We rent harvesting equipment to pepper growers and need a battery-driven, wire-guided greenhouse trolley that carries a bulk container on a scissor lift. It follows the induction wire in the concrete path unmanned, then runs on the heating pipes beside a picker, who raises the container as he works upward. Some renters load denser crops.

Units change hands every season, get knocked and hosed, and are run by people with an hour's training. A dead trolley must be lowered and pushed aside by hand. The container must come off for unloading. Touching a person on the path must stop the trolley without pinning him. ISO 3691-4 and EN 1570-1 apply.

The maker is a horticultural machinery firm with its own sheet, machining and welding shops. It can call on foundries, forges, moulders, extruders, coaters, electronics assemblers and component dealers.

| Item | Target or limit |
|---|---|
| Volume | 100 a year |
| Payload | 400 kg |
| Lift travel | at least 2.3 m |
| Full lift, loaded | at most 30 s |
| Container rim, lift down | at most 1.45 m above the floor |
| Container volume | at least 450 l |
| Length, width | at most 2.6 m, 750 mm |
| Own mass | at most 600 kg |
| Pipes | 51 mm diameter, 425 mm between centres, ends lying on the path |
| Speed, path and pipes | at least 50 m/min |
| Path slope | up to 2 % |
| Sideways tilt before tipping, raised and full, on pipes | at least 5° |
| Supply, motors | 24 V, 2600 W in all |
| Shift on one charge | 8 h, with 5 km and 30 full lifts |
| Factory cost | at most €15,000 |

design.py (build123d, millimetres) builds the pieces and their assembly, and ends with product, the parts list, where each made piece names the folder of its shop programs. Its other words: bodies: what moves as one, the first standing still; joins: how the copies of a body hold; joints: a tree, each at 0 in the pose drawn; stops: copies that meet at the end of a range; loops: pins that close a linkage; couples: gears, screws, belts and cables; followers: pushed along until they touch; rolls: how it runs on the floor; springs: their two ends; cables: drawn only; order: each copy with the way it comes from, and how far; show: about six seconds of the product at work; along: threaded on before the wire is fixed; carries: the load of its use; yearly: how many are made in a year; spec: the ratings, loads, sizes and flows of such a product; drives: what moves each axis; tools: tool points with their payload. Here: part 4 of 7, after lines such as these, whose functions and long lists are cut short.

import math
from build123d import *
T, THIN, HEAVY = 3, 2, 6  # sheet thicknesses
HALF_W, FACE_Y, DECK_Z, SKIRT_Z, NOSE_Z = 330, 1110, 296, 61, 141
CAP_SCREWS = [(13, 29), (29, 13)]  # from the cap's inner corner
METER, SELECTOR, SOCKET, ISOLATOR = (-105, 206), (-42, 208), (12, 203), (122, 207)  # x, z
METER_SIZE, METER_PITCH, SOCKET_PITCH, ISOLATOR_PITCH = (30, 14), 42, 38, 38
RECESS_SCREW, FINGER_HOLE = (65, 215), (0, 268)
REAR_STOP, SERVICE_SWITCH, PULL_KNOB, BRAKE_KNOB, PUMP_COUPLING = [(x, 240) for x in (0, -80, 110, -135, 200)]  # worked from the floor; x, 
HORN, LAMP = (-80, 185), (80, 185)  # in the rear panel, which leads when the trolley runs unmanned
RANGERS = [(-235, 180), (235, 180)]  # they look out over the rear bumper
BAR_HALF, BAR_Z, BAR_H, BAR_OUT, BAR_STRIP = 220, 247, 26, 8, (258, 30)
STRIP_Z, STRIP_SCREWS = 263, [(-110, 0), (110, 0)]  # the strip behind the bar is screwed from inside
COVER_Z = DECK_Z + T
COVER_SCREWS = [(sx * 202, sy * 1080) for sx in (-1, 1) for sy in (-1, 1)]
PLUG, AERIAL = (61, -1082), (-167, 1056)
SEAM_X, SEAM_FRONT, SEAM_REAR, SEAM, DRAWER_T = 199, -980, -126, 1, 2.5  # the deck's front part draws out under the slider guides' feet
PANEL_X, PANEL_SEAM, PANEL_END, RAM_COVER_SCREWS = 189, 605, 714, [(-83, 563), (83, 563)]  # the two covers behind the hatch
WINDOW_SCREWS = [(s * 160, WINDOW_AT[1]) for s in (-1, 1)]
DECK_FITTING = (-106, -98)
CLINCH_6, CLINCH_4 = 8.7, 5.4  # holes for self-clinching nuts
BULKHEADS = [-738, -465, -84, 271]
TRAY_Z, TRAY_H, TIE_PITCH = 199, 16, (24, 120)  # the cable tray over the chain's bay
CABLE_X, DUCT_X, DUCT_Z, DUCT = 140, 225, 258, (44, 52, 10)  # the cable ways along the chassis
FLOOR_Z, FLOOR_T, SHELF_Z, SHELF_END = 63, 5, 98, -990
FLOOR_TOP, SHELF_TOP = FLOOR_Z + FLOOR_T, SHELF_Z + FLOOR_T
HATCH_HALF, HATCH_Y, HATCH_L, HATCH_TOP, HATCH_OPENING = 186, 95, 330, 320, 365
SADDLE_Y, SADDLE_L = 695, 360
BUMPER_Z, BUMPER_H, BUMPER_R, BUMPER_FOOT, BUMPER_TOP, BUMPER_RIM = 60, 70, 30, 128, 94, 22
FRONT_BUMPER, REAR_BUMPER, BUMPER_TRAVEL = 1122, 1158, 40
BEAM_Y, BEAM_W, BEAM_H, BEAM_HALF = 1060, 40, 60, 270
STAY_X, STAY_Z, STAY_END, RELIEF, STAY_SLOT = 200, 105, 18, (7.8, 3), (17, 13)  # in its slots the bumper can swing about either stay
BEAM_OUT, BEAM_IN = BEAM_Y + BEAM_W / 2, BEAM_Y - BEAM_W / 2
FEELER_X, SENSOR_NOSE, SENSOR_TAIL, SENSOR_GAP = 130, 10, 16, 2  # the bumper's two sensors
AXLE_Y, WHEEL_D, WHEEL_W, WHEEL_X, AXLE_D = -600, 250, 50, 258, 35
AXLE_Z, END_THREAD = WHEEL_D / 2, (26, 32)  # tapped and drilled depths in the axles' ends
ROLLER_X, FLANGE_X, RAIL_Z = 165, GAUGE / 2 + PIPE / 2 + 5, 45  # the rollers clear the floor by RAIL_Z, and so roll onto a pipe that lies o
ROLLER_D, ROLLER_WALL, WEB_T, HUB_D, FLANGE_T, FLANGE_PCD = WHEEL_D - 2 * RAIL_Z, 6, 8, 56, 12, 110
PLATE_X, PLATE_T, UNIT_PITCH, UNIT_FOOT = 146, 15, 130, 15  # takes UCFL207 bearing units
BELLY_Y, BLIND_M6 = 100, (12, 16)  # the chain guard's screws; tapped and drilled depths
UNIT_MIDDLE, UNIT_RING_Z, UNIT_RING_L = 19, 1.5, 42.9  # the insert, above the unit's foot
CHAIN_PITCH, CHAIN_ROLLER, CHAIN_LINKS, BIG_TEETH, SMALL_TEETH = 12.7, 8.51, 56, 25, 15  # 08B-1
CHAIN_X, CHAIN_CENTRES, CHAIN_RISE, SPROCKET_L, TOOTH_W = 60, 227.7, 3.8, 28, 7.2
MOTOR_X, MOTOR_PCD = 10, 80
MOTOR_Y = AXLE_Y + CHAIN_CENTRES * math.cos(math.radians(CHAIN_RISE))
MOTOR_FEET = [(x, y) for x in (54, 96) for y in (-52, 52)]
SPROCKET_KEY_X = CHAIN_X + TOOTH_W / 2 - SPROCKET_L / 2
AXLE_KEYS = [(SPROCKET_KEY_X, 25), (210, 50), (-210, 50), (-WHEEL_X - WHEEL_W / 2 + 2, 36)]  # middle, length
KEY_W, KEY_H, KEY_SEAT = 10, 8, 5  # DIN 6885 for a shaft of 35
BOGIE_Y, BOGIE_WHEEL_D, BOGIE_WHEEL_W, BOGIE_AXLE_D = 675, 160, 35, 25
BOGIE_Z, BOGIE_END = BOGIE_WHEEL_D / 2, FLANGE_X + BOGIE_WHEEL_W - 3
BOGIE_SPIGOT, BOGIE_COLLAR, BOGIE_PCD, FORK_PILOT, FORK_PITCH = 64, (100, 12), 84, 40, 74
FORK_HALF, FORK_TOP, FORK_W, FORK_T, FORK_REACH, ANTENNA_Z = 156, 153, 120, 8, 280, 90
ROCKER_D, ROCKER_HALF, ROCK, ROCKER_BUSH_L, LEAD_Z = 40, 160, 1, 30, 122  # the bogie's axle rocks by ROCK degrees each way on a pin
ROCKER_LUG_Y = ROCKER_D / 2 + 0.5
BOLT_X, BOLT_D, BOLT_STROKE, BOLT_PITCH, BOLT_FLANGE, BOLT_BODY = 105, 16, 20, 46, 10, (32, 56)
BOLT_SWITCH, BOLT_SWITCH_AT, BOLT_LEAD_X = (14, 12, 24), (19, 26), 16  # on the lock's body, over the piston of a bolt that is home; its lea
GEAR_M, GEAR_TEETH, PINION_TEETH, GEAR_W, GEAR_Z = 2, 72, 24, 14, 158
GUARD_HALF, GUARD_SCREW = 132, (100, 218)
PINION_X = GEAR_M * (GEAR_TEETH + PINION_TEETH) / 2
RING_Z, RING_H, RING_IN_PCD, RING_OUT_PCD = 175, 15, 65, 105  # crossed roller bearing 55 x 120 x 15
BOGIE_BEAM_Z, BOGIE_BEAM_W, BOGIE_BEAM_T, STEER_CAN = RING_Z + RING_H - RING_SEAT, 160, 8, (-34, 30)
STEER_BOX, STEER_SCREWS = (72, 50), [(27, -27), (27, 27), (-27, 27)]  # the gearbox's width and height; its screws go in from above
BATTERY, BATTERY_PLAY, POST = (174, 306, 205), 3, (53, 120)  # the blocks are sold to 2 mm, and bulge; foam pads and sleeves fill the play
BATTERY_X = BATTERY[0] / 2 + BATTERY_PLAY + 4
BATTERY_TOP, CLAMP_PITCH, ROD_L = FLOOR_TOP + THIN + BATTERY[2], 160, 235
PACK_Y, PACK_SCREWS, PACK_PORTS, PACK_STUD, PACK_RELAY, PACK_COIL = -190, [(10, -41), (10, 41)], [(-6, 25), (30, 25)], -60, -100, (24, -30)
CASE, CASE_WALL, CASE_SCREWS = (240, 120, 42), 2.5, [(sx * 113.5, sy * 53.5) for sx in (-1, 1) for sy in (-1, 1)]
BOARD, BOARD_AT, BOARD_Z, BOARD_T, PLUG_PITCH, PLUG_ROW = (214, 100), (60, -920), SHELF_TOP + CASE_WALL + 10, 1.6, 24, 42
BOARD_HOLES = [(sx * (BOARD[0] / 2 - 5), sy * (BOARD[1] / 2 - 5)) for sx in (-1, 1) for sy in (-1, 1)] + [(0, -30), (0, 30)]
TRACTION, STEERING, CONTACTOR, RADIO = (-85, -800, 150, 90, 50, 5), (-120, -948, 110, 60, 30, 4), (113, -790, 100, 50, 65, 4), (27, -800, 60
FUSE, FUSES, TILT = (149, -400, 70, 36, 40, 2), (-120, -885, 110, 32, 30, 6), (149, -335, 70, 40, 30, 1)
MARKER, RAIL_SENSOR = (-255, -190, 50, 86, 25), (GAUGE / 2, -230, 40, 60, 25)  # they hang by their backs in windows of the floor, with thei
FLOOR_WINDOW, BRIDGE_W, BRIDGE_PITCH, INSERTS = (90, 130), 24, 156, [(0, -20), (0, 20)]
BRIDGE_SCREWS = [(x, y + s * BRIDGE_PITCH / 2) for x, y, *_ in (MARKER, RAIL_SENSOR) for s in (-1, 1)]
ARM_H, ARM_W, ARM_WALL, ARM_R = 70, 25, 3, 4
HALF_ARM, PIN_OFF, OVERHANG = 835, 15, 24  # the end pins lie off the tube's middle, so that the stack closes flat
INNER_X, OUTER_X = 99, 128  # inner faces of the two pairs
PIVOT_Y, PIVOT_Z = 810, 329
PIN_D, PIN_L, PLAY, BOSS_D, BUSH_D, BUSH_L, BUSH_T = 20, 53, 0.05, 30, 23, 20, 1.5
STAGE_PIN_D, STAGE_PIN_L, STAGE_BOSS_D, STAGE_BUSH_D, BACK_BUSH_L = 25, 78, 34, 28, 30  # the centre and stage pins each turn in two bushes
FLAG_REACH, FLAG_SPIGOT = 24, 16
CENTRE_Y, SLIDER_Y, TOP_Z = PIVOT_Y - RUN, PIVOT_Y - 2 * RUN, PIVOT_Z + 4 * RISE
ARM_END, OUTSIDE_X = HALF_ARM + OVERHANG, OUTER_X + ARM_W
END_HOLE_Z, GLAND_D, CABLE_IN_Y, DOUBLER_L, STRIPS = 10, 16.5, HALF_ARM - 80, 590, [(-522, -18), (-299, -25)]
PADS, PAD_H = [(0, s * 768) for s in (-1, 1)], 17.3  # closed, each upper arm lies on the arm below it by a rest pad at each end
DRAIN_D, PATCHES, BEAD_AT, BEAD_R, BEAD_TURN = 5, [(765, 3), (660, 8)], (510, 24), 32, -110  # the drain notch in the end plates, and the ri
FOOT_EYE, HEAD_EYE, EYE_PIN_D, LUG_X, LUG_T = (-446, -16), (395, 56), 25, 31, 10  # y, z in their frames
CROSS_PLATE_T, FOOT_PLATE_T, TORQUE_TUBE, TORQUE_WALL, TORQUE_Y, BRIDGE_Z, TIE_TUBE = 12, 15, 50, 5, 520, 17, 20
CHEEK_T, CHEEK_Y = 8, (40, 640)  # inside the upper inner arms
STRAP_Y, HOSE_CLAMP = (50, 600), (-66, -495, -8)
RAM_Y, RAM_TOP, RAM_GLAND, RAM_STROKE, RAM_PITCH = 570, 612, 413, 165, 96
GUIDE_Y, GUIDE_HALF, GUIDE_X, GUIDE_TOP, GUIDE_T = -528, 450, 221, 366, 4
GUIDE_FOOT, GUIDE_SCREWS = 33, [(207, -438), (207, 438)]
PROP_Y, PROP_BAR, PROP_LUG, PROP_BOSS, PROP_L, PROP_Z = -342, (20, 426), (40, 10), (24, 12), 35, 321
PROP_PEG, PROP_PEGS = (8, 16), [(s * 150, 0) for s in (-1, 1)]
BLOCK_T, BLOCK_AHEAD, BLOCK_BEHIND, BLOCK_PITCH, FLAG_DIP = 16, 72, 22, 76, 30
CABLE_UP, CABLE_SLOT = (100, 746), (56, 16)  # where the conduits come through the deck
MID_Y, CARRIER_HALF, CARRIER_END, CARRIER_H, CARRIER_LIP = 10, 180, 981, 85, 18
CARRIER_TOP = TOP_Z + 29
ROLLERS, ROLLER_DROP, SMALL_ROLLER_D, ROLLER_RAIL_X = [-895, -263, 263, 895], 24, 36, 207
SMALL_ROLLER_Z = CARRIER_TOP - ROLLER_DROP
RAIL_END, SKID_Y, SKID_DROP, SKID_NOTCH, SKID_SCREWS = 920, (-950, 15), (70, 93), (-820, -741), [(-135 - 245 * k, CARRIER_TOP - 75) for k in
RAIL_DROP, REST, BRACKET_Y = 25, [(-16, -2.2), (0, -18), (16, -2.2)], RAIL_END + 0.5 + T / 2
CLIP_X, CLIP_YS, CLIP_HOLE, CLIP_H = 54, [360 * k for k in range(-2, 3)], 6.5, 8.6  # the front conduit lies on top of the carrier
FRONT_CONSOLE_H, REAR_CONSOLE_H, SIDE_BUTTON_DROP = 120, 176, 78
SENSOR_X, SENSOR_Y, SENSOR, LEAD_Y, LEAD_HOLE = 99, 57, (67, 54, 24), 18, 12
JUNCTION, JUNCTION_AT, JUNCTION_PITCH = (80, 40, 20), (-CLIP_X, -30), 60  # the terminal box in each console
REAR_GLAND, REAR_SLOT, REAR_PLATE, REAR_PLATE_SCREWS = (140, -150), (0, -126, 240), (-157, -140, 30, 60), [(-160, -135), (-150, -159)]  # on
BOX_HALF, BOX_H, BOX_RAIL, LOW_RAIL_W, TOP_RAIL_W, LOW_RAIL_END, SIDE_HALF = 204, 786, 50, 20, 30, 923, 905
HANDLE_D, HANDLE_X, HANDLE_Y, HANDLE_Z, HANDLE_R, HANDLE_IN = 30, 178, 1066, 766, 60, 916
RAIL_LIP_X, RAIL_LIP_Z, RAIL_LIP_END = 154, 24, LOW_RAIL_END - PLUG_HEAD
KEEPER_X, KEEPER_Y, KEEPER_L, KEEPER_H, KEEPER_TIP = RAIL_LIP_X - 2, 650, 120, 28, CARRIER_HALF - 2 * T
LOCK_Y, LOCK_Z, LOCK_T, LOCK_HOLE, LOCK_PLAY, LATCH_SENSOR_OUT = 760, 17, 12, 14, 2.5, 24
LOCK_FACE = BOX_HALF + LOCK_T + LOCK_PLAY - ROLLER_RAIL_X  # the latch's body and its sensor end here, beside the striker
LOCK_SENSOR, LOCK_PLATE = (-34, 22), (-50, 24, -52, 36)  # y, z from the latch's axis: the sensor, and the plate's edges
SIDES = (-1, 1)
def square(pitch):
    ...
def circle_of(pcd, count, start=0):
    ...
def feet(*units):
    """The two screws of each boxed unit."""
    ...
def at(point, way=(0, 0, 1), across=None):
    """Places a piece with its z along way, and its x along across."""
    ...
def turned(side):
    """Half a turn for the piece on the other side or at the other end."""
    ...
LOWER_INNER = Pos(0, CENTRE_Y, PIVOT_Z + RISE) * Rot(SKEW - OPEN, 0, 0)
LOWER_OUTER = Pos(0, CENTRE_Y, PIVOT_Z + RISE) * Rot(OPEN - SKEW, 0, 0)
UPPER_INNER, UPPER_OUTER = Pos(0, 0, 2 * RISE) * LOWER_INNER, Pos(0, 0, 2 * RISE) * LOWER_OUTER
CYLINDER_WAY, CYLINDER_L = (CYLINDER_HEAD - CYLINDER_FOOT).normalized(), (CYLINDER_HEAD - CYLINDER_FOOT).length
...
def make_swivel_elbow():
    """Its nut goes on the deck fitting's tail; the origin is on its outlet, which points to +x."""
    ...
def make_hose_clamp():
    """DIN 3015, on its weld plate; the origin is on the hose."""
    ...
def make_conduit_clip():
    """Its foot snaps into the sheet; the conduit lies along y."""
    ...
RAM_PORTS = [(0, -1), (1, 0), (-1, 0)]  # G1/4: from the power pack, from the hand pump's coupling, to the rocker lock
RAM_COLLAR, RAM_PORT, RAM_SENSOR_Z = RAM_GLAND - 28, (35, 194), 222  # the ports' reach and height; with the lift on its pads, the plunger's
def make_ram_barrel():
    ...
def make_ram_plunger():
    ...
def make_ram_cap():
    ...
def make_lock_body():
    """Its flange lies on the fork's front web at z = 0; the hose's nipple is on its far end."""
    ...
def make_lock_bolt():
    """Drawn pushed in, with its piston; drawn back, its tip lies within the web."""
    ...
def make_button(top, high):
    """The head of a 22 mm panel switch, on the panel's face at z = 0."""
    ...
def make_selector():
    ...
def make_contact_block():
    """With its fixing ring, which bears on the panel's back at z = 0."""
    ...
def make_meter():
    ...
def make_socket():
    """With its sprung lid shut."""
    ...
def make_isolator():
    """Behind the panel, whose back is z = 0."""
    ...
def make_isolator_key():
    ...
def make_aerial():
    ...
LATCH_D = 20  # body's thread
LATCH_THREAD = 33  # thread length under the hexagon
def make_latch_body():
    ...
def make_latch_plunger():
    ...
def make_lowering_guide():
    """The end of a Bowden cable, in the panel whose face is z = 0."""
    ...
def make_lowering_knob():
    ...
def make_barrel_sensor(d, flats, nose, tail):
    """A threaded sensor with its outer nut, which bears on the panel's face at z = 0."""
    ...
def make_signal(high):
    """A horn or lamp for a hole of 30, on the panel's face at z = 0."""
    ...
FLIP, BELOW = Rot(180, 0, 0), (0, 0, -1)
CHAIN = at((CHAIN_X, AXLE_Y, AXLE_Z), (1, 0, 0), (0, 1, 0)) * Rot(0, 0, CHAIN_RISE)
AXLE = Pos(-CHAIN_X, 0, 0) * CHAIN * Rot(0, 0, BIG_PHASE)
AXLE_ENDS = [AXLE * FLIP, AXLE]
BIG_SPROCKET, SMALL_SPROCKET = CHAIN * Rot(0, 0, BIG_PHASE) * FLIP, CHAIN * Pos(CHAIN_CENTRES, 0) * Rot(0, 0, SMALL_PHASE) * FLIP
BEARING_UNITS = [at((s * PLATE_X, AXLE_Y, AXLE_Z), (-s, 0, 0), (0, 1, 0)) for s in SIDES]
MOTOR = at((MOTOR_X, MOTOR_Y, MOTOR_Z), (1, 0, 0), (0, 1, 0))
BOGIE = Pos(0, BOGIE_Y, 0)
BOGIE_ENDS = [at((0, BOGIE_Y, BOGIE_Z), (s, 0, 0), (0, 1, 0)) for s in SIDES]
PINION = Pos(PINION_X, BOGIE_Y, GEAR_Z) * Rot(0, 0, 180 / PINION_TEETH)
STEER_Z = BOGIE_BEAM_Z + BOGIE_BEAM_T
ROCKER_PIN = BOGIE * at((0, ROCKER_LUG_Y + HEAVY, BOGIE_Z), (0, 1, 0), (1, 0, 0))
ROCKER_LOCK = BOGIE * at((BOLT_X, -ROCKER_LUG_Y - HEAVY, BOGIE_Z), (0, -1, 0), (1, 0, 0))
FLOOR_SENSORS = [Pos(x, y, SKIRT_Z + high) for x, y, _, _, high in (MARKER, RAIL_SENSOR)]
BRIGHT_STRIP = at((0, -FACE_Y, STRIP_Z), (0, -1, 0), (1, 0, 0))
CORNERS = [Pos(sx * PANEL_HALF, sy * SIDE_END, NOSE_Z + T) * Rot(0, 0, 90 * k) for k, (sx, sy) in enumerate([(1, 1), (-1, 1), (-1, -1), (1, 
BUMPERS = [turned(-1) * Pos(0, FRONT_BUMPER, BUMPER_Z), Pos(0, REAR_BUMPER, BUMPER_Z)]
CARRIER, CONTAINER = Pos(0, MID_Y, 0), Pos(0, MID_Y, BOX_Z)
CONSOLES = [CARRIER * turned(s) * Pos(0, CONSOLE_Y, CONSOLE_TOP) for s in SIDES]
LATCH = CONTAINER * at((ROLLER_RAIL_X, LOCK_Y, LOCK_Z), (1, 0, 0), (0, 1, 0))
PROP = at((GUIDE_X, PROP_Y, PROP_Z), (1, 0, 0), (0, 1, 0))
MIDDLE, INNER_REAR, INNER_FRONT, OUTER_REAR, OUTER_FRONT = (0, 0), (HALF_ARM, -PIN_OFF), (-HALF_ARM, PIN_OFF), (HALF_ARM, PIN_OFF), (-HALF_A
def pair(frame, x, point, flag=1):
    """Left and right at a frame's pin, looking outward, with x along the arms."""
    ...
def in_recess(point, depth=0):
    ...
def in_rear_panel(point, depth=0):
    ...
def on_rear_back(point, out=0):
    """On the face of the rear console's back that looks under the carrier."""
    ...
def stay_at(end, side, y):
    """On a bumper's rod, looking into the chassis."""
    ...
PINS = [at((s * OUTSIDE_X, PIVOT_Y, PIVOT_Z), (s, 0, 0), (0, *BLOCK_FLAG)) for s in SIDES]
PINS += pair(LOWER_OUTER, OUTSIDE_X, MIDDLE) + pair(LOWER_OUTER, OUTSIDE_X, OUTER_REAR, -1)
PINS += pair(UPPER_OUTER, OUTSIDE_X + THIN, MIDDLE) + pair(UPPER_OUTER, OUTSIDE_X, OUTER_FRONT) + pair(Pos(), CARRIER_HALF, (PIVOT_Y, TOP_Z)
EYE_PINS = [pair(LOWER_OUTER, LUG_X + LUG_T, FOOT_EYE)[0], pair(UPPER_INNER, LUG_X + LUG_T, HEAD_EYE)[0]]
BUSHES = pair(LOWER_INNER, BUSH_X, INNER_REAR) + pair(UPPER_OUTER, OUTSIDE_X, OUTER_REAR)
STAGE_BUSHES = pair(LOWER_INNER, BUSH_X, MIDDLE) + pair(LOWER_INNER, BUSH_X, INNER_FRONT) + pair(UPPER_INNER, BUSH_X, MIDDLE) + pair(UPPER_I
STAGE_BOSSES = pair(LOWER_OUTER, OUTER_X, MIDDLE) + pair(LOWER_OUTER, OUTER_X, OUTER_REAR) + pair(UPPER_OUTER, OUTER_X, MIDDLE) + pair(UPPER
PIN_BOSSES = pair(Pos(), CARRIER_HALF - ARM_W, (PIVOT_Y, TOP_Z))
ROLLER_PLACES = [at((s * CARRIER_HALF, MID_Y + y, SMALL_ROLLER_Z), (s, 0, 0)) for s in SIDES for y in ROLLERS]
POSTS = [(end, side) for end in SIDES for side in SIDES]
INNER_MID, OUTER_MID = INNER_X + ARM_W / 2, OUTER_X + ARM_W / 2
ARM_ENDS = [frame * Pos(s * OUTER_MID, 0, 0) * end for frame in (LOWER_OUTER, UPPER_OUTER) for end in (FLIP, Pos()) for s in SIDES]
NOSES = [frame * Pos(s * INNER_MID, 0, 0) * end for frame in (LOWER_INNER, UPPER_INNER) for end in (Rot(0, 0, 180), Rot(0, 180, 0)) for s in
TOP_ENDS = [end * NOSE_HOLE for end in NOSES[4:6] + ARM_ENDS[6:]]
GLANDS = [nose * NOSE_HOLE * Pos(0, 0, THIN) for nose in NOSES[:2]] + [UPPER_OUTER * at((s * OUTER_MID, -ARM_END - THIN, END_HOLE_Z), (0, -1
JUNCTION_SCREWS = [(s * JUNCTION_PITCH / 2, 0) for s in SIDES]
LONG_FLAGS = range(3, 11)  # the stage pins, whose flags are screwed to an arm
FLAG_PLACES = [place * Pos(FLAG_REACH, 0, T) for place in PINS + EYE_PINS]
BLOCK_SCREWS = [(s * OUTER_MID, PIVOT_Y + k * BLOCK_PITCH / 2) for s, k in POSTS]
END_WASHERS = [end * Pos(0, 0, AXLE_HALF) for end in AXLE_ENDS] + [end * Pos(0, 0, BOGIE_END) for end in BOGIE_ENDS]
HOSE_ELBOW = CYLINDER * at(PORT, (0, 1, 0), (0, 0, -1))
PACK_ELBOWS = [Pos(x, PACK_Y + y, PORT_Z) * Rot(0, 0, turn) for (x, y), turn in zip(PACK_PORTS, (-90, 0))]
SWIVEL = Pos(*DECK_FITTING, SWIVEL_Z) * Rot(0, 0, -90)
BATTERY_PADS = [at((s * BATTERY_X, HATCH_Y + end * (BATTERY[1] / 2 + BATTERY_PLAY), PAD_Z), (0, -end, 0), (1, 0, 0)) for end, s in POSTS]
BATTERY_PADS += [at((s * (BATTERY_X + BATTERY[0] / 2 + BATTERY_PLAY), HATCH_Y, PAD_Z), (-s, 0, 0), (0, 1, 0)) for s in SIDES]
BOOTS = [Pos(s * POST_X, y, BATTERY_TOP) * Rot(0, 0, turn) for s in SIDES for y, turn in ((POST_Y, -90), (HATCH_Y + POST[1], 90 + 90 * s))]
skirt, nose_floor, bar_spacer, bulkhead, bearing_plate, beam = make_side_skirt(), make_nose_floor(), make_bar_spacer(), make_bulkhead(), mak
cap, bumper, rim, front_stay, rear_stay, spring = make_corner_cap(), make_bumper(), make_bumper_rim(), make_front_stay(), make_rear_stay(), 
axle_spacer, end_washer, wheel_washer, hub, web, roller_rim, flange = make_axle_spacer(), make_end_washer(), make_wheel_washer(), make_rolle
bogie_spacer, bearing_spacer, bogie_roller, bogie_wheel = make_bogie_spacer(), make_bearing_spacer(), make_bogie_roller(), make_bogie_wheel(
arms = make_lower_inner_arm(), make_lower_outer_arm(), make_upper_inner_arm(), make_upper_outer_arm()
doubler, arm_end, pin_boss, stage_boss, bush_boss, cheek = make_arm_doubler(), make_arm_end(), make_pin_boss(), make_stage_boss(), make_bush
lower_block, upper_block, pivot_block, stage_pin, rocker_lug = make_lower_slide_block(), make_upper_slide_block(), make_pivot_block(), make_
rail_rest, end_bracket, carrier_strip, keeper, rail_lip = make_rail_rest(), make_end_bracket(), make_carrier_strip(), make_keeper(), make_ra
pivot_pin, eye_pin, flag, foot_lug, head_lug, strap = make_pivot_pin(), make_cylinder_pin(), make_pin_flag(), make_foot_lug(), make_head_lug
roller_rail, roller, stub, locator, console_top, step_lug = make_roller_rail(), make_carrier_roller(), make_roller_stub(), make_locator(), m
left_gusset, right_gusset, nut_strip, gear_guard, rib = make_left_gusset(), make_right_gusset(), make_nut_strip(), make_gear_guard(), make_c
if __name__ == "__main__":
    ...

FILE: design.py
    m3x6, m4x8, m4x12, m5x6, m5x10, m6x10, m6x12, m6x16, m6x30, m8x16, m8x25, m10x20_button = (
        make_button_screw(*size) for size in [(3, 6), (4, 8), (4, 12), (5, 6), (5, 10), (6, 10), (6, 12), (6, 16), (6, 30), (8, 16), (8, 25), (10, 20)])
    m5x16, m5x25, m6x60, m8x20, m8x35 = (make_cap_screw(*size) for size in [(5, 16), (5, 25), (6, 60), (8, 20), (8, 35)])
    m4x25, m6x20, m6x30_sunk = (make_countersunk_screw(*size) for size in [(4, 25), (6, 20), (6, 30)])
    m10x20, m10x30, m14x30 = make_hexagon(16, 6.4, shank=(10, 20)), make_hexagon(16, 6.4, shank=(10, 30)), make_hexagon(21, 8.8, shank=(14, 30))
    nut8, nut10, lock_washer, wave_washer = make_hexagon(13, 9.2, 8), make_hexagon(16, 11.4, 10), make_round((18.1, 0, 2.2), bore=10.2), make_round((20, 0, 0.5), bore=10.5)
    clinch4, clinch6, grommet = make_round((CLINCH_4, -0.9, 0), (7.9, 0, 2), bore=4), make_round((CLINCH_6, -0.9, 0), (11, 0, 4), bore=6), make_grommet(*DUCT, T)
    beam_plug, handle_plug = make_tube_plug(BEAM_W, BEAM_H, 5, T), make_tube_plug(HANDLE_D, HANDLE_D, HANDLE_D / 2, THIN)
    bottom_plug, top_plug = (make_tube_plug(width, BOX_RAIL, 3, THIN) for width in (LOW_RAIL_W, TOP_RAIL_W))
    washer8, washer10, tapping, clip = make_round((16, 0, 1.6), bore=8.4), make_round((20, 0, 2), bore=10.5), make_round((4.8, -16, 0), (9.1, 0, 3.7)), make_round((16, 0, 1), bore=8)
    rivet4, rivet7, rivet_big = make_blind_rivet(4, 4, *RIVET_4), make_blind_rivet(4, 7, *RIVET_4), make_blind_rivet(6.4, 4, *RIVET_6)
    housing, unit_seat, unit_ring, tyre, key50 = make_bearing_housing(), make_bearing_seat(), make_bearing_insert(), make_tyre(), make_key(KEY_W, KEY_H, 50)
    arm_nose, top_boss, strip, junction = make_arm_nose(), make_top_boss(), make_rub_strip(), make_block(JUNCTION, JUNCTION_SCREWS, 4, 12)
    gland, bushing = make_snap_in(GLAND_D, THIN, 14, (24, 0, 4), (20, 4, 16)), make_snap_in(GLAND_D, THIN, 14, (20, 0, 1.6))
    pad = make_round((6, -6, 0), (20, 0, PAD_H))
    inner_6005, outer_6005 = make_round((32, 0, 12), bore=25), make_round((47, 0, 12), bore=32.1)
    bush, stage_bush = make_round((BUSH_D, -BUSH_L, 0), (30, 0, BUSH_T), bore=PIN_D), make_round((STAGE_BUSH_D, -BUSH_L, 0), (35, 0, BUSH_T), bore=STAGE_PIN_D)
    back_bush, boot, conduit_clip, elbow = make_round((STAGE_BUSH_D, -BACK_BUSH_L, 0), bore=STAGE_PIN_D), make_terminal_cover(), make_conduit_clip(), make_hose_elbow(11)
    feeler, ranger, selector = make_barrel_sensor(18, 24, SENSOR_TAIL, BEAM_W + SENSOR_NOSE), make_barrel_sensor(30, 36, 6, 55), make_selector()
    feeler_nut, ranger_nut, thin_nut16, hose_end = make_hexagon(24, 4, 18), make_hexagon(36, 5, 30), make_hexagon(24, 8, 16), make_hexagon(19, RAM_PORT[0] - 21, shank=(13.16, 11))
    battery, battery_rod, standoff = make_battery(), make_round((8, -ROD_L, 0)), make_round((5.5, 0, 10), (3, -8, 0)) - make_round((3, 3, 10))
    bridge, top_end, patch, bead, prop_lug, m3x5 = make_sensor_bridge(), make_top_end(), make_arm_patch(), make_arm_bead(), make_prop_lug(), make_button_screw(3, 5)
    deck_grommet, slot_grommet = make_grommet(*DUCT, HEAVY + T), make_grommet(*CABLE_SLOT, CABLE_SLOT[1] / 2, ARM_WALL, 1, 0.5)
    battery_pad, rod_sleeve, prop_peg = make_battery_pad(), make_round((8 + 2 * BATTERY_PLAY, 0, BATTERY[2]), bore=8), make_prop_peg()
    pull_guide, pull_knob, pull_nut, lug_bushing = make_lowering_guide(), make_lowering_knob(), make_hexagon(18, 6, 12), make_snap_in(LEAD_HOLE, HEAVY, 9.5, (15, 0, 1.6))
    push, mushroom, knob, contact = make_button(22, 7), make_button(36, 27), make_button(24, 26), make_contact_block()

    assembly = Compound(children=[
        # chassis
        Pos(0, 0, FLOOR_Z) * make_floor(),  # Floor-1
        *[Pos(0, y, 0) * bulkhead for y in BULKHEADS],  # Bulkhead
        *[at((s * DUCT_X, y, DUCT_Z), (0, 1, 0), (1, 0, 0)) * grommet for y in BULKHEADS for s in SIDES],  # Duct grommet
        *[turned(s) * skirt for s in SIDES],  # Side skirt
        turned(-1) * make_front_panel(),  # Front panel-1
        Pos() * make_rear_panel(),  # Rear panel-1
        *[Pos(0, 0, NOSE_Z) * turned(s) * nose_floor for s in SIDES],  # Nose floor
        Pos() * make_recess(),  # Recess-1
        *[at((s * (BAR_HALF - 24), -FACE_Y, BAR_Z + BAR_H / 2), (0, -1, 0), (1, 0, 0)) * bar_spacer for s in SIDES],  # Bar spacer
        at((0, -FACE_Y - T, BAR_Z + BAR_H / 2), (0, -1, 0), (1, 0, 0)) * make_front_bar(),  # Front bar-1
        BRIGHT_STRIP * make_bar_strip(),  # Bar strip-1
        *[BRIGHT_STRIP * Pos(x, y, -T) * FLIP * m3x5 for x, y in STRIP_SCREWS],  # Bar strip screw
        Pos(0, 0, SHELF_Z) * make_shelf(),  # Shelf-1
        Pos(0, (BULKHEADS[0] + BULKHEADS[1] + T) / 2, TRAY_Z) * make_cable_tray(),  # Cable tray-1
        *[Pos(s * (PLATE_X + PLATE_T / 2), AXLE_Y, AXLE_Z) * bearing_plate for s in SIDES],  # Bearing plate
        Pos(0, BOGIE_Y, BOGIE_BEAM_Z) * make_bogie_beam(),  # Bogie beam-1
        *[Pos(0, s * BEAM_Y, NOSE_Z - BEAM_H / 2) * beam for s in SIDES],  # Bumper beam
        *[at((s * BEAM_HALF, end * BEAM_Y, NOSE_Z - BEAM_H / 2), (s, 0, 0), (0, 1, 0)) * beam_plug for s, end in POSTS],  # Beam plug
        Pos(0, HATCH_Y, FLOOR_TOP) * make_battery_tray(),  # Battery tray-1
        Pos(0, 0, DECK_Z) * make_deck(),  # Deck-1
        Pos(0, 0, DECK_Z) * make_service_cover(),  # Service cover-1
        Pos(0, 0, DECK_Z) * make_steering_cover(),  # Steering cover-1
        Pos(0, 0, DECK_Z) * make_ram_cover(),  # Ram cover-1
        Pos(0, SEAM_REAR, DECK_Z) * make_cover_tab(),  # Cover tab-1
        Pos(0, SADDLE_Y, DECK_Z) * make_saddle(),  # Saddle-1
        *[Pos(s * CABLE_UP[0], CABLE_UP[1], DECK_Z - HEAVY) * deck_grommet for s in SIDES],  # Deck grommet
        Pos(AERIAL[0], AERIAL[1] + 12, COVER_Z) * make_aerial_guard(),  # Aerial guard-1
        *[Pos(x, y, DECK_Z + (DRAWER_T if y < 0 else T)) * m6x12 for x, y in COVER_SCREWS + WINDOW_SCREWS + RAM_COVER_SCREWS],  # Deck screw
        *[at((x, y, DECK_Z - T), BELOW) * clinch6 for x, y in COVER_SCREWS + [(s * x, GUIDE_Y + y) for s in SIDES for x, y in GUIDE_SCREWS]],  # Deck nut
        Pos(-PLUG[0], -PLUG[1], COVER_Z) * make_snap_in(16, T, 14, (28, 0, 5), shut=True),  # Deck plug-1
        Pos(*PLUG, DECK_Z + DRAWER_T) * make_snap_in(16, DRAWER_T, 14, (28, 0, 5), shut=True),  # Cover plug-1
        Pos(*AERIAL, COVER_Z) * make_aerial(),  # Aerial-1
        at((*AERIAL, DECK_Z), BELOW, (1, 0, 0)) * make_hexagon(10, 7, 6),  # Aerial nut-1
        Pos(0, HATCH_Y, COVER_Z) * make_hatch(),  # Hatch-1
        *[corner * Rot(0, 0, 45) * cap for corner in CORNERS],  # Corner cap
        *[corner * at((x, y, -T), BELOW) * tapping for corner in CORNERS for x, y in CAP_SCREWS],  # Cap screw
        # bumpers
        BUMPERS[0] * bumper,  # Front bumper-1
        BUMPERS[1] * bumper,  # Rear bumper-1
        BUMPERS[0] * Pos(0, 0, BUMPER_H - T) * rim,  # Front rim-1
        BUMPERS[1] * Pos(0, 0, BUMPER_H - T) * rim,  # Rear rim-1
        *[stay_at(-1, s, FRONT_BUMPER - T) * front_stay for s in SIDES],  # Front stay
        *[stay_at(1, s, REAR_BUMPER - T) * rear_stay for s in SIDES],  # Rear stay
        *[stay_at(1, s, REAR_BUMPER - T) * spring for s in SIDES],  # Bumper spring
        *[stay_at(-1, s, BEAM_IN) * washer10 for s in SIDES],  # Stay washer
        Pos(0, BEAM_IN, STAY_Z) * make_bumper_bar(),  # Bumper bar-1
        *[stay_at(end, s, BEAM_IN - (T if end > 0 else 2)) * nut10 for end, s in POSTS],  # Stay nut
        *[at((s * FEELER_X, BEAM_OUT, STAY_Z), (0, 1, 0), (1, 0, 0)) * feeler for s in SIDES],  # Bumper sensor
        *[at((s * FEELER_X, BEAM_IN, STAY_Z), (0, -1, 0), (1, 0, 0)) * feeler_nut for s in SIDES],  # Sensor nut
        *[in_rear_panel(point) * ranger for point in RANGERS],  # Ranger
        *[in_rear_panel(point, T) * FLIP * ranger_nut for point in RANGERS],  # Ranger nut
        in_rear_panel(HORN) * make_signal(10),  # Horn-1
        in_rear_panel(LAMP) * make_signal(16),  # Warning lamp-1
        *[in_rear_panel(point, T) * FLIP * ranger_nut for point in (HORN, LAMP)],  # Signal nut
        # drive axle
        AXLE * make_drive_axle(),  # Drive axle-1
        AXLE * Pos(AXLE_D / 2 - KEY_SEAT, 0, AXLE_KEYS[0][0]) * make_key(KEY_W, KEY_H, AXLE_KEYS[0][1]),  # Sprocket key-1
        *[end * Pos(AXLE_D / 2 - KEY_SEAT, 0, AXLE_KEYS[1][0]) * key50 for end in AXLE_ENDS],  # Roller key
        AXLE * Pos(AXLE_D / 2 - KEY_SEAT, 0, AXLE_KEYS[3][0]) * make_key(KEY_W, KEY_H, AXLE_KEYS[3][1]),  # Wheel key-1
        BIG_SPROCKET * make_sprocket(BIG_TEETH, AXLE_D + PLAY, 65, (KEY_W, 3.3)),  # Axle sprocket-1
        SMALL_SPROCKET * make_sprocket(SMALL_TEETH, 20, 45, (6, 2.8)),  # Motor sprocket-1
        *[place * at((r + 10, 0, SPROCKET_L / 2), (1, 0, 0)) * make_round((6, -10, 0)) for place, r in ((BIG_SPROCKET, AXLE_D / 2 - KEY_SEAT + KEY_H), (SMALL_SPROCKET, 12.4))],  # Sprocket screw
        CHAIN * make_chain(),  # Chain-1
        *[unit * housing for unit in BEARING_UNITS],  # Bearing housing
        *[unit * Pos(0, 0, UNIT_MIDDLE) * unit_seat for unit in BEARING_UNITS],  # Bearing seat
        *[unit * Pos(0, 0, UNIT_RING_Z) * unit_ring for unit in BEARING_UNITS],  # Bearing insert
        *[unit * Pos(s * UNIT_PITCH / 2, 0, UNIT_FOOT) * m14x30 for unit in BEARING_UNITS for s in SIDES],  # Bearing bolt
        *[end * Pos(0, 0, PLATE_X - UNIT_RING_Z) * axle_spacer for end in AXLE_ENDS],  # Axle spacer
        *[end * Pos(0, 0, ROLLER_X) * hub for end in AXLE_ENDS],  # Roller hub
        *[end * Pos(0, 0, FLANGE_X - WEB_T) * web for end in AXLE_ENDS],  # Roller web
        *[end * Pos(0, 0, ROLLER_X) * roller_rim for end in AXLE_ENDS],  # Roller rim
        *[end * Pos(0, 0, FLANGE_X) * flange for end in AXLE_ENDS],  # Roller flange
        *[end * Pos(x, y, FLANGE_X + FLANGE_T) * m6x20 for end in AXLE_ENDS for x, y in circle_of(FLANGE_PCD, 4)],  # Flange screw
        AXLE_ENDS[0] * Pos(0, 0, WHEEL_X) * make_wheel_centre(True),  # Drive wheel-1
        AXLE_ENDS[0] * Pos(0, 0, WHEEL_X) * tyre,  # Drive tyre-1
        AXLE_ENDS[1] * Pos(0, 0, WHEEL_X) * make_wheel_centre(False),  # Free wheel-1
        AXLE_ENDS[1] * Pos(0, 0, WHEEL_X) * tyre,  # Free tyre-1
        AXLE_ENDS[1] * Pos(0, 0, WHEEL_X) * make_round((43, 0, WHEEL_W), bore=AXLE_D + PLAY),  # Free wheel race-1
        *[place * wheel_washer for place in END_WASHERS[:2]],  # Wheel washer
        *[place * end_washer for place in END_WASHERS[2:]],  # End washer
        *[place * Pos(0, 0, FLOOR_T) * lock_washer for place in END_WASHERS],  # Lock washer
        *[place * Pos(0, 0, FLOOR_T + 2.2) * m10x20 for place in END_WASHERS],  # End screw
        Pos(0, AXLE_Y, FLOOR_Z) * make_chain_guard(),  # Chain guard-1
        *[at((s * (PLATE_X + PLATE_T / 2), AXLE_Y + k * BELLY_Y, FLOOR_Z - THIN), BELOW) * m6x12 for s, k in POSTS],  # Chain guard screw
        Pos(MOTOR_X, MOTOR_Y, FLOOR_TOP) * make_motor_bracket(),  # Motor bracket-1
        MOTOR * make_drive_motor(),  # Drive motor-1
        Pos(MOTOR_X - CHAIN_X, 0, 0) * SMALL_SPROCKET * FLIP * make_motor_shaft(20, 54, (6, 20), SPROCKET_KEY_X - MOTOR_X),  # Drive shaft-1
        *[MOTOR * Pos(x, y, HEAVY) * m6x16 for x, y in circle_of(MOTOR_PCD, 4, 45)],  # Motor screw
        *[Pos(x, MOTOR_Y + y, FLOOR_TOP + HEAVY) * washer8 for x, y in MOTOR_FEET],  # Bracket washer
        *[at((x, MOTOR_Y + y, FLOOR_Z), BELOW) * m8x25 for x, y in MOTOR_FEET],  # Bracket screw
        *[Pos(x, MOTOR_Y + y, FLOOR_TOP + HEAVY + 1.6) * nut8 for x, y in MOTOR_FEET],  # Bracket nut
        # steering bogie
        BOGIE * at((0, 0, RING_Z + RING_H), BELOW, (1, 0, 0)) * Rot(0, 0, 22.5) * make_slewing_outer_ring(),  # Slewing outer ring-1
        BOGIE * at((0, 0, RING_Z + RING_H), BELOW, (1, 0, 0)) * Rot(0, 0, 22.5) * make_slewing_inner_ring(),  # Slewing inner ring-1
        *[BOGIE * at((x, y, RING_Z + 5.4), BELOW) * m5x16 for x, y in circle_of(RING_OUT_PCD, 8, 22.5)],  # Ring screw
        BOGIE * Pos(0, 0, FORK_TOP) * make_steering_gear(),  # Steering gear-1
        BOGIE * make_bogie_fork(),  # Bogie fork-1
        *[BOGIE * at((x, y, FORK_TOP + GEAR_SINK), BELOW) * m5x25 for x, y in circle_of(RING_IN_PCD, 8, 22.5)],  # Gear screw
        *[BOGIE * at((x, y, FORK_TOP - FORK_T), BELOW) * m8x20 for x, y in square(FORK_PITCH)],  # Fork screw
        *[BOGIE * at((0, y, BOGIE_Z), (0, -1, 0), (1, 0, 0)) * rocker_lug for y in (-ROCKER_LUG_Y, ROCKER_LUG_Y + HEAVY)],  # Rocker lug
        *[BOGIE * at((x, s * (ROCKER_LUG_Y + HEAVY), LEAD_Z), (0, s, 0)) * lug_bushing for x, s in ((0, 1), (0, -1), (BOLT_LEAD_X, -1))],  # Lug bushing
        BOGIE_ENDS[1] * make_bogie_axle(),  # Bogie axle-1
        BOGIE * at((0, -ROCKER_BUSH_L / 2, BOGIE_Z), (0, 1, 0)) * make_round((BUSH_D, 0, ROCKER_BUSH_L), bore=PIN_D),  # Rocker bush-1
        ROCKER_PIN * Pos(FLAG_REACH, 0, T) * make_button_screw(6, 8),  # Rocker screw-1
        ROCKER_LOCK * make_lock_body(),  # Rocker lock-1
        ROCKER_LOCK * make_lock_bolt(),  # Lock bolt-1
        *[ROCKER_LOCK * Pos(s * BOLT_PITCH / 2, 0, BOLT_FLANGE) * m6x16 for s in SIDES],  # Lock screw
        *[end * Pos(0, 0, ROCKER_HALF) * bogie_spacer for end in BOGIE_ENDS],  # Bogie spacer
        *[end * Pos(0, 0, ROLLER_X) * bogie_roller for end in BOGIE_ENDS],  # Bogie roller
        *[end * Pos(0, 0, ROLLER_X + 12) * bearing_spacer for end in BOGIE_ENDS],  # Bearing spacer
        *[end * Pos(0, 0, z) * inner_6005 for end in BOGIE_ENDS for z in (ROLLER_X, BOGIE_END - 12)],  # Inner ring
        *[end * Pos(0, 0, z) * outer_6005 for end in BOGIE_ENDS for z in (ROLLER_X, BOGIE_END - 12)],  # Outer ring

        *[end * Pos(0, 0, FLANGE_X) * bogie_wheel for end in BOGIE_ENDS],  # Bogie wheel
        *[end * Pos(x, y, FLANGE_X + BOGIE_WHEEL_W) * m6x30_sunk for end in BOGIE_ENDS for x, y in circle_of(BOGIE_PCD, 4)],  # Wheel screw
        *[BOGIE * turned(s) * gear_guard for s in SIDES],  # Gear guard
        *[BOGIE * at((s * GUARD_SCREW[0], end * (BOGIE_BEAM_W / 2 + THIN), GUARD_SCREW[1]), (0, end, 0)) * m6x10 for end, s in POSTS],  # Gear guard screw
        BOGIE * Pos(0, FORK_REACH - 25, ANTENNA_Z) * make_block((200, 50, 28), [(-20, 0), (20, 0)], 6, 14),  # Guidance antenna-1
        *[BOGIE * Pos(s * 20, FORK_REACH - 25, ANTENNA_Z + FORK_T) * m6x16 for s in SIDES],  # Antenna screw
        Pos(PINION_X, BOGIE_Y, STEER_Z) * make_steering_motor(),  # Steering motor-1
        PINION * Pos(0, 0, STEER_Z - GEAR_Z) * FLIP * make_motor_shaft(PINION_BORE, 38, (5, 22), 24),  # Steering shaft-1
        *[Pos(PINION_X + x, BOGIE_Y + y, STEER_Z + STEER_BOX[1]) * m6x60 for x, y in STEER_SCREWS],  # Steering screw
        PINION * make_steering_pinion(),  # Steering pinion-1
        PINION * at((15, 0, PINION_SCREW_Z), (1, 0, 0)) * make_round((5, -6, 0)),  # Pinion screw-1
        # supply, hydraulics and electrics
        *[Pos(s * BATTERY_X, HATCH_Y, FLOOR_TOP + THIN) * turned(s) * battery for s in SIDES],  # Battery
        *[place * boot for place in BOOTS],  # Terminal cover
        *[Pos(0, HATCH_Y + s * CLAMP_PITCH / 2, FLOOR_Z + ROD_L) * battery_rod for s in SIDES],  # Battery rod
        *[Pos(0, HATCH_Y + s * CLAMP_PITCH / 2, FLOOR_TOP + THIN) * rod_sleeve for s in SIDES],  # Rod sleeve
        *[place * battery_pad for place in BATTERY_PADS],  # Battery pad
        Pos(0, HATCH_Y, BATTERY_TOP) * make_battery_clamp(),  # Battery clamp-1
        *[Pos(0, HATCH_Y + s * CLAMP_PITCH / 2, BATTERY_TOP + HEAVY) * nut8 for s in SIDES],  # Battery nut
        Pos(0, PACK_Y, FLOOR_TOP) * make_power_pack(),  # Power pack-1
        *[at((x, PACK_Y + y, FLOOR_Z), BELOW) * m10x20_button for x, y in PACK_SCREWS],  # Pack screw
        *[place * elbow for place in PACK_ELBOWS],  # Pack elbow
        Pos(*TRACTION[:2], SHELF_TOP) * make_boxed_unit(TRACTION),  # Traction driver-1
        Pos(*STEERING[:2], SHELF_TOP) * make_boxed_unit(STEERING),  # Steering driver-1
        Pos(*CONTACTOR[:2], SHELF_TOP) * make_boxed_unit(CONTACTOR),  # Main contactor-1
        Pos(*RADIO[:2], SHELF_TOP) * make_boxed_unit(RADIO),  # Radio-1
        Pos(*FUSE[:2], FLOOR_TOP) * make_boxed_unit(FUSE),  # Main fuse-1
        Pos(*FUSES[:2], SHELF_TOP) * make_boxed_unit(FUSES),  # Fuse block-1
        Pos(*TILT[:2], FLOOR_TOP) * make_boxed_unit(TILT),  # Tilt switch-1
        FLOOR_SENSORS[0] * make_floor_sensor(MARKER),  # Marker reader-1
        FLOOR_SENSORS[1] * make_floor_sensor(RAIL_SENSOR),  # Rail sensor-1
        *[Pos(x, y, SKIRT_Z) * bridge for x, y, *_ in (MARKER, RAIL_SENSOR)],  # Sensor bridge
        *[Pos(x, y, SHELF_TOP + 4) * m5x10 for x, y in feet(TRACTION, STEERING, CONTACTOR, RADIO, FUSES)],  # Unit screw
        *[Pos(x, y, FLOOR_TOP + 4) * m5x10 for x, y in feet(FUSE, TILT)],  # Unit screw
        *[at((x, y, SKIRT_Z), BELOW) * m5x10 for x, y in BRIDGE_SCREWS],  # Unit screw
        *[place * Pos(x, y, THIN) * m5x10 for place in FLOOR_SENSORS for x, y in INSERTS],  # Unit screw
        Pos(*BOARD_AT, SHELF_TOP) * make_board_case(),  # Board case-1
        *[Pos(*BOARD_AT, SHELF_TOP + CASE_WALL) * Pos(x, y) * standoff for x, y in BOARD_HOLES],  # Standoff
        Pos(*BOARD_AT, BOARD_Z) * make_control_board(),  # Control board-1
        *[Pos(*BOARD_AT, BOARD_Z + BOARD_T) * Pos(x, y) * m3x6 for x, y in BOARD_HOLES],  # Board screw
        Pos(*BOARD_AT, SHELF_TOP + CASE[2]) * make_case_lid(),  # Case lid-1
        *[Pos(*BOARD_AT, SHELF_TOP + CASE[2] + T) * Pos(x, y) * m4x12 for x, y in CASE_SCREWS],  # Case screw
        in_recess(METER) * make_meter(),  # Battery meter-1
        *[in_recess(METER) * Pos(s * METER_PITCH / 2, 0, 3) * m3x6 for s in SIDES],  # Meter screw
        in_recess(RECESS_SCREW) * m4x8,  # Recess screw-1
        in_recess(SELECTOR) * selector,  # Selector-1
        in_rear_panel(SERVICE_SWITCH) * selector,  # Service switch-1
        in_rear_panel(PULL_KNOB) * pull_guide,  # Lowering guide-1
        in_rear_panel(PULL_KNOB) * pull_knob,  # Lowering knob-1
        in_rear_panel(PULL_KNOB, T) * FLIP * pull_nut,  # Lowering nut-1
        in_rear_panel(BRAKE_KNOB) * pull_guide,  # Brake guide-1
        in_rear_panel(BRAKE_KNOB) * pull_knob,  # Brake knob-1
        in_rear_panel(BRAKE_KNOB, T) * FLIP * pull_nut,  # Brake nut-1
        in_rear_panel(PUMP_COUPLING) * (make_hexagon(22, 8, shank=(16, 25)) + make_round((19, 8, 22))),  # Pump coupling-1
        in_rear_panel(PUMP_COUPLING, T) * FLIP * thin_nut16,  # Coupling nut-1
        in_recess(SOCKET) * make_socket(),  # Charging socket-1
        *[in_recess(SOCKET) * Pos(x, y, 5) * m4x12 for x, y in square(SOCKET_PITCH)],  # Socket screw
        *[in_recess(SOCKET, T) * Pos(x, y) * FLIP * clinch4 for x, y in square(SOCKET_PITCH)],  # Socket nut
        in_recess(ISOLATOR, T) * make_isolator(),  # Isolator-1
        in_recess(ISOLATOR, T) * make_isolator_key(),  # Isolator key-1
        *[in_recess(ISOLATOR) * Pos(0, s * ISOLATOR_PITCH / 2) * m6x10 for s in SIDES],  # Isolator screw
        Pos(0, RAM_Y, 0) * make_ram_barrel(),  # Ram barrel-1
        Pos(0, RAM_Y, 0) * make_ram_plunger(),  # Ram plunger-1
        Pos(0, RAM_Y, 0) * make_ram_cap(),  # Ram cap-1
        *[at((21 * x, RAM_Y + 21 * y, RAM_PORT[1]), (x, y, 0)) * hose_end for x, y in RAM_PORTS[:2]],  # Ram hose end
        at((-21, RAM_Y, RAM_PORT[1]), (-1, 0, 0), (0, 1, 0)) * hose_end,  # Lock hose end-1
        at((-21, RAM_Y, RAM_SENSOR_Z), (-1, 0, 0)) * make_hexagon(17, RAM_PORT[0] - 21, shank=(12, 4.5)),  # Ram sensor-1
        *[Pos(s * RAM_PITCH / 2, RAM_Y, COVER_Z + 8) * m10x30 for s in SIDES],  # Ram bolt
        *[at((s * RAM_PITCH / 2, RAM_Y, DECK_Z - HEAVY), BELOW) * nut10 for s in SIDES],  # Ram nut
        CYLINDER * make_cylinder_barrel(),  # Cylinder barrel-1
        CYLINDER * Pos(0, 0, CYLINDER_L) * make_cylinder_rod(),  # Cylinder rod-1
        HOSE_ELBOW * elbow,  # Hose elbow-1
        LOWER_OUTER * Pos(*HOSE_CLAMP) * make_hose_clamp(),  # Hose clamp-1
        Pos(*DECK_FITTING, COVER_Z) * make_hose_elbow(36),  # Deck fitting-1
        at((*DECK_FITTING, DECK_Z), BELOW, (1, 0, 0)) * make_hexagon(19, 6, 13.16),  # Fitting nut-1
        SWIVEL * make_swivel_elbow(),  # Swivel elbow-1
        # scissors
        *[at((s * OUTER_MID - ARM_W / 2, PIVOT_Y, PIVOT_Z), (1, 0, 0), (0, 1, 0)) * pivot_block for s in SIDES],  # Pivot block
        *[Pos(x, y, COVER_Z + BLOCK_FOOT) * m8x35 for x, y in BLOCK_SCREWS],  # Block screw
        *[at((x, y, DECK_Z - HEAVY), BELOW) * nut8 for x, y in BLOCK_SCREWS],  # Block nut
        Pos(0, GUIDE_Y, 0) * turned(-1) * make_slider_guide(),  # Slider guide-1
        Pos(0, GUIDE_Y, 0) * make_prop_guide(),  # Prop guide-1
        PROP * make_prop_boss(),  # Prop boss-1
        *[PROP * Pos(*place) * prop_peg for place in PROP_PEGS],  # Prop peg
        PROP * Pos(0, 0, PROP_BOSS[1]) * make_prop_bar(),  # Prop bar-1
        PROP * Pos(0, 0, PROP_BOSS[1] + PROP_BAR[0]) * make_hexagon(13, 5.3, shank=(8, PROP_L)),  # Prop bolt-1
        *[Pos(s * (GUIDE_X - GUIDE_FOOT + HEAVY / 2), PROP_Y - PROP_BAR[0] / 2, COVER_Z + GUIDE_T) * prop_lug for s in SIDES],  # Prop lug
        *[Pos(s * x, GUIDE_Y + y, COVER_Z + GUIDE_T) * m6x16 for s in SIDES for x, y in GUIDE_SCREWS],  # Guide screw
        *[LOWER_INNER * Pos(s * INNER_MID, 0, 0) * arms[0] for s in SIDES],  # Lower inner arm
        *[LOWER_OUTER * Pos(s * OUTER_MID, 0, 0) * arms[1] for s in SIDES],  # Lower outer arm
        *[UPPER_INNER * Pos(s * INNER_MID, 0, 0) * arms[2] for s in SIDES],  # Upper inner arm
        *[UPPER_OUTER * Pos(s * OUTER_MID, 0, 0) * arms[3] for s in SIDES],  # Upper outer arm
        *[UPPER_OUTER * Rot(0, 90 - 90 * s, 0) * Pos(OUTER_MID, 0, 0) * doubler for s in SIDES],  # Arm doubler
        *[place * arm_end for place in ARM_ENDS[:6]],  # Arm end
        *[place * pin_boss for place in PIN_BOSSES],  # Pin boss
        *[place * stage_boss for place in STAGE_BOSSES],  # Stage boss
        *[STAGE_BUSHES[k] * FLIP * bush_boss for k in (0, 1, 4, 5)],  # Bush boss
        *[place * FLIP * top_boss for place in BUSHES[2:]],  # Top boss
        *[place * arm_nose for place in NOSES[:4] + NOSES[6:]],  # Arm nose
        *[place * top_end for place in TOP_ENDS],  # Top end
        *[place * gland for place in GLANDS],  # Conduit gland
        *[place * Pos(0, 0, THIN) * bushing for place in TOP_ENDS[2:]],  # Conduit bushing
        *[LOWER_INNER * at((s * INNER_MID, CABLE_IN_Y, -ARM_H / 2), across=(0, 1, 0)) * slot_grommet for s in SIDES],  # Slot grommet
        *[place * strip for point in STRIPS for place in pair(LOWER_OUTER, OUTSIDE_X, point)],  # Rub strip
        *[place * patch for point in PATCHES for place in pair(LOWER_OUTER, OUTSIDE_X, point)],  # Arm patch
        *[place * Rot(0, 0, s * BEAD_TURN) * bead for s, place in zip(SIDES, pair(UPPER_INNER, INNER_X + ARM_W, BEAD_AT))],  # Arm bead
        *[frame * at((s * x, y, -ARM_H / 2), BELOW) * pad for frame, x in ((UPPER_OUTER, OUTER_MID), (UPPER_INNER, INNER_MID)) for _, y in PADS for s in SIDES],  # Rest pad
        LOWER_INNER * at((0, *INNER_REAR), (1, 0, 0)) * make_cross_tube(),  # Cross tube-1
        LOWER_INNER * at((0, *INNER_FRONT), (1, 0, 0)) * make_front_cross_tube(),  # Front cross tube-1
        UPPER_INNER * at((0, *INNER_REAR), (1, 0, 0)) * make_rear_cross_tube(),  # Rear cross tube-1
        LOWER_INNER * Pos(0, 350, -5) * make_brace_tube(),  # Brace tube-1
        UPPER_INNER * Pos(0, TORQUE_Y, 0) * make_torque_tube(),  # Torque tube-1
        *[UPPER_INNER * Pos(s * (INNER_X - CHEEK_T / 2), 0, 0) * cheek for s in SIDES],  # Arm cheek
        LOWER_OUTER * at((0, *OUTER_FRONT), (1, 0, 0)) * make_lower_slide_axle(),  # Lower slide axle-1
        UPPER_INNER * at((0, *INNER_FRONT), (1, 0, 0)) * make_upper_slide_axle(),  # Upper slide axle-1
        LOWER_OUTER * Pos(0, 0, -ARM_H / 2) * make_foot_plate(),  # Foot plate-1
        LOWER_OUTER * Pos(0, -260, -ARM_H / 2) * make_heel_plate(),  # Heel plate-1
        *[LOWER_OUTER * Pos(s * (LUG_X + LUG_T / 2), 0, 0) * foot_lug for s in SIDES],  # Foot lug
        *[UPPER_INNER * Pos(s * (LUG_X + LUG_T / 2), 0, 0) * head_lug for s in SIDES],  # Head lug
        UPPER_INNER * Pos(0, TORQUE_Y + TORQUE_TUBE / 2 + 40, BRIDGE_Z) * make_ram_bridge(),  # Ram bridge-1
        UPPER_INNER * Pos(0, HALF_ARM - 25, ARM_H / 2) * make_stop_bridge(),  # Stop bridge-1
        *[UPPER_INNER * Pos(s * INNER_MID, 0, z) * strap for z in (-ARM_H / 2, ARM_H / 2 + GUIDE_T) for s in SIDES],  # Arm strap
        UPPER_OUTER * Pos(0, -HALF_ARM - 12, 24) * make_front_tie(),  # Front tie-1
        *[place * bush for place in BUSHES],  # Bush
        *[place * stage_bush for place in STAGE_BUSHES],  # Stage bush
        *[place * Pos(0, 0, -BUSH_L) * back_bush for place in STAGE_BUSHES],  # Back bush
        *[place * pivot_pin for place in PINS[:2] + PINS[-2:] + [ROCKER_PIN]],  # Pivot pin
        *[PINS[k - 1] * stage_pin for k in LONG_FLAGS],  # Stage pin
        *[place * eye_pin for place in EYE_PINS],  # Cylinder pin
        *[place * flag for place in PINS + EYE_PINS + [ROCKER_PIN]],  # Pin flag
        *[place * m6x12 for k, place in enumerate(FLAG_PLACES, 1) if k not in LONG_FLAGS],  # Flag screw
        *[FLAG_PLACES[k - 1] * m6x30 for k in LONG_FLAGS],  # Long flag screw
        *[place * Pos(FLAG_REACH, 0, -T) * FLIP * clinch6 for place in PINS[-2:]],  # Flag nut
        *[at((s * (LOWER_BLOCK_X + BLOCK_T / 2) - BLOCK_T / 2, SLIDER_Y, PIVOT_Z), (1, 0, 0), (0, 1, 0)) * lower_block for s in SIDES],  # Lower slide block
        *[at((s * (UPPER_BLOCK_X + BLOCK_T / 2) - BLOCK_T / 2, SLIDER_Y, TOP_Z), (1, 0, 0), (0, 1, 0)) * upper_block for s in SIDES],  # Upper slide block
        # carrier and consoles
        CARRIER * make_carrier(),  # Carrier-1
        *[CARRIER * turned(s) * Pos(0, 0, SMALL_ROLLER_Z) * roller_rail for s in SIDES],  # Roller rail
        *[place * stub for place in ROLLER_PLACES],  # Roller stub
        *[place * Pos(0, 0, 0.5) * roller for place in ROLLER_PLACES],  # Carrier roller
        *[place * Pos(0, 0, ROLLER_RAIL_X - CARRIER_HALF) * m6x12 for place in ROLLER_PLACES],  # Roller screw
        *[CARRIER * turned(s) * Pos(CARRIER_HALF, y, SMALL_ROLLER_Z - RAIL_DROP) * rail_rest for s in SIDES for y in ROLLERS],  # Rail rest
        *[CARRIER * turned(s) * Pos(0, end * BRACKET_Y, CARRIER_TOP) * end_bracket for s, end in POSTS],  # End bracket
        *[CARRIER * Pos(s * (CARRIER_HALF + T / 2), 0, 0) * carrier_strip for s in SIDES],  # Carrier strip
        *[CARRIER * at((s * (CARRIER_HALF + T), y, z), (s, 0, 0)) * m5x6 for s in SIDES for y, z in SKID_SCREWS],  # Strip screw
        *[CARRIER * Pos(s * (KEEPER_TIP - 30), RAIL_LIP_END, CARRIER_TOP) * Rot(0, 0, 45 - 45 * s) * locator for s in SIDES],  # Locator
        *[CARRIER * turned(s) * Pos(0, end * KEEPER_Y, CARRIER_TOP) * keeper for s, end in POSTS],  # Keeper
        *[CARRIER * Pos(CLIP_X, y, CARRIER_TOP) * conduit_clip for y in CLIP_YS],  # Conduit clip
        LATCH * make_latch_spacer(),  # Latch spacer-1
        LATCH * Pos(0, 0, LOCK_T) * make_latch_plate(),  # Latch plate-1
        LATCH * Pos(0, 0, LOCK_FACE + LATCH_THREAD) * make_latch_body(),  # Latch body-1
        LATCH * Pos(0, 0, LOCK_FACE + LATCH_THREAD) * make_latch_plunger(),  # Latch pin-1
        LATCH * Pos(0, 0, 2 * LOCK_T) * make_hexagon(30, 10, LATCH_D),  # Latch nut-1
        LATCH * Pos(*LOCK_SENSOR, 2 * LOCK_T) * make_barrel_sensor(12, 17, LATCH_SENSOR_OUT, 2 * LOCK_T - LOCK_FACE),  # Latch sensor-1
        Pos(-CARRIER_HALF, 45, CARRIER_TOP - 59) * make_hook(),  # Hook-1
        CONSOLES[0] * make_front_console_back(),  # Front console back-1
        CONSOLES[1] * make_rear_console_back(),  # Rear console back-1
        CONSOLES[1] * Pos(0, -T, 0) * make_corner_plate(),  # Corner plate-1
        *[on_rear_back(point, THIN) * m4x8 for point in REAR_PLATE_SCREWS],  # Corner plate screw
        on_rear_back(REAR_GLAND) * make_snap_in(LEAD_HOLE, T, 4.2, (17, 0, 4), (14, 4, 14)),  # Lead gland-1
        CONSOLES[0] * make_front_console_shell(),  # Front console shell-1
        CONSOLES[1] * make_rear_console_shell(),  # Rear console shell-1
        *[console * Pos(0, 0, -THIN) * console_top for console in CONSOLES],  # Console top

        CONSOLES[0] * Pos(0, 0, -FRONT_CONSOLE_H) * make_console_floor(),  # Console floor-1
        CONSOLES[0] * at((SENSOR_X, LEAD_Y, -FRONT_CONSOLE_H), BELOW) * make_snap_in(LEAD_HOLE, THIN, 9.5, (15, 0, 1.6)),  # Lead bushing-1
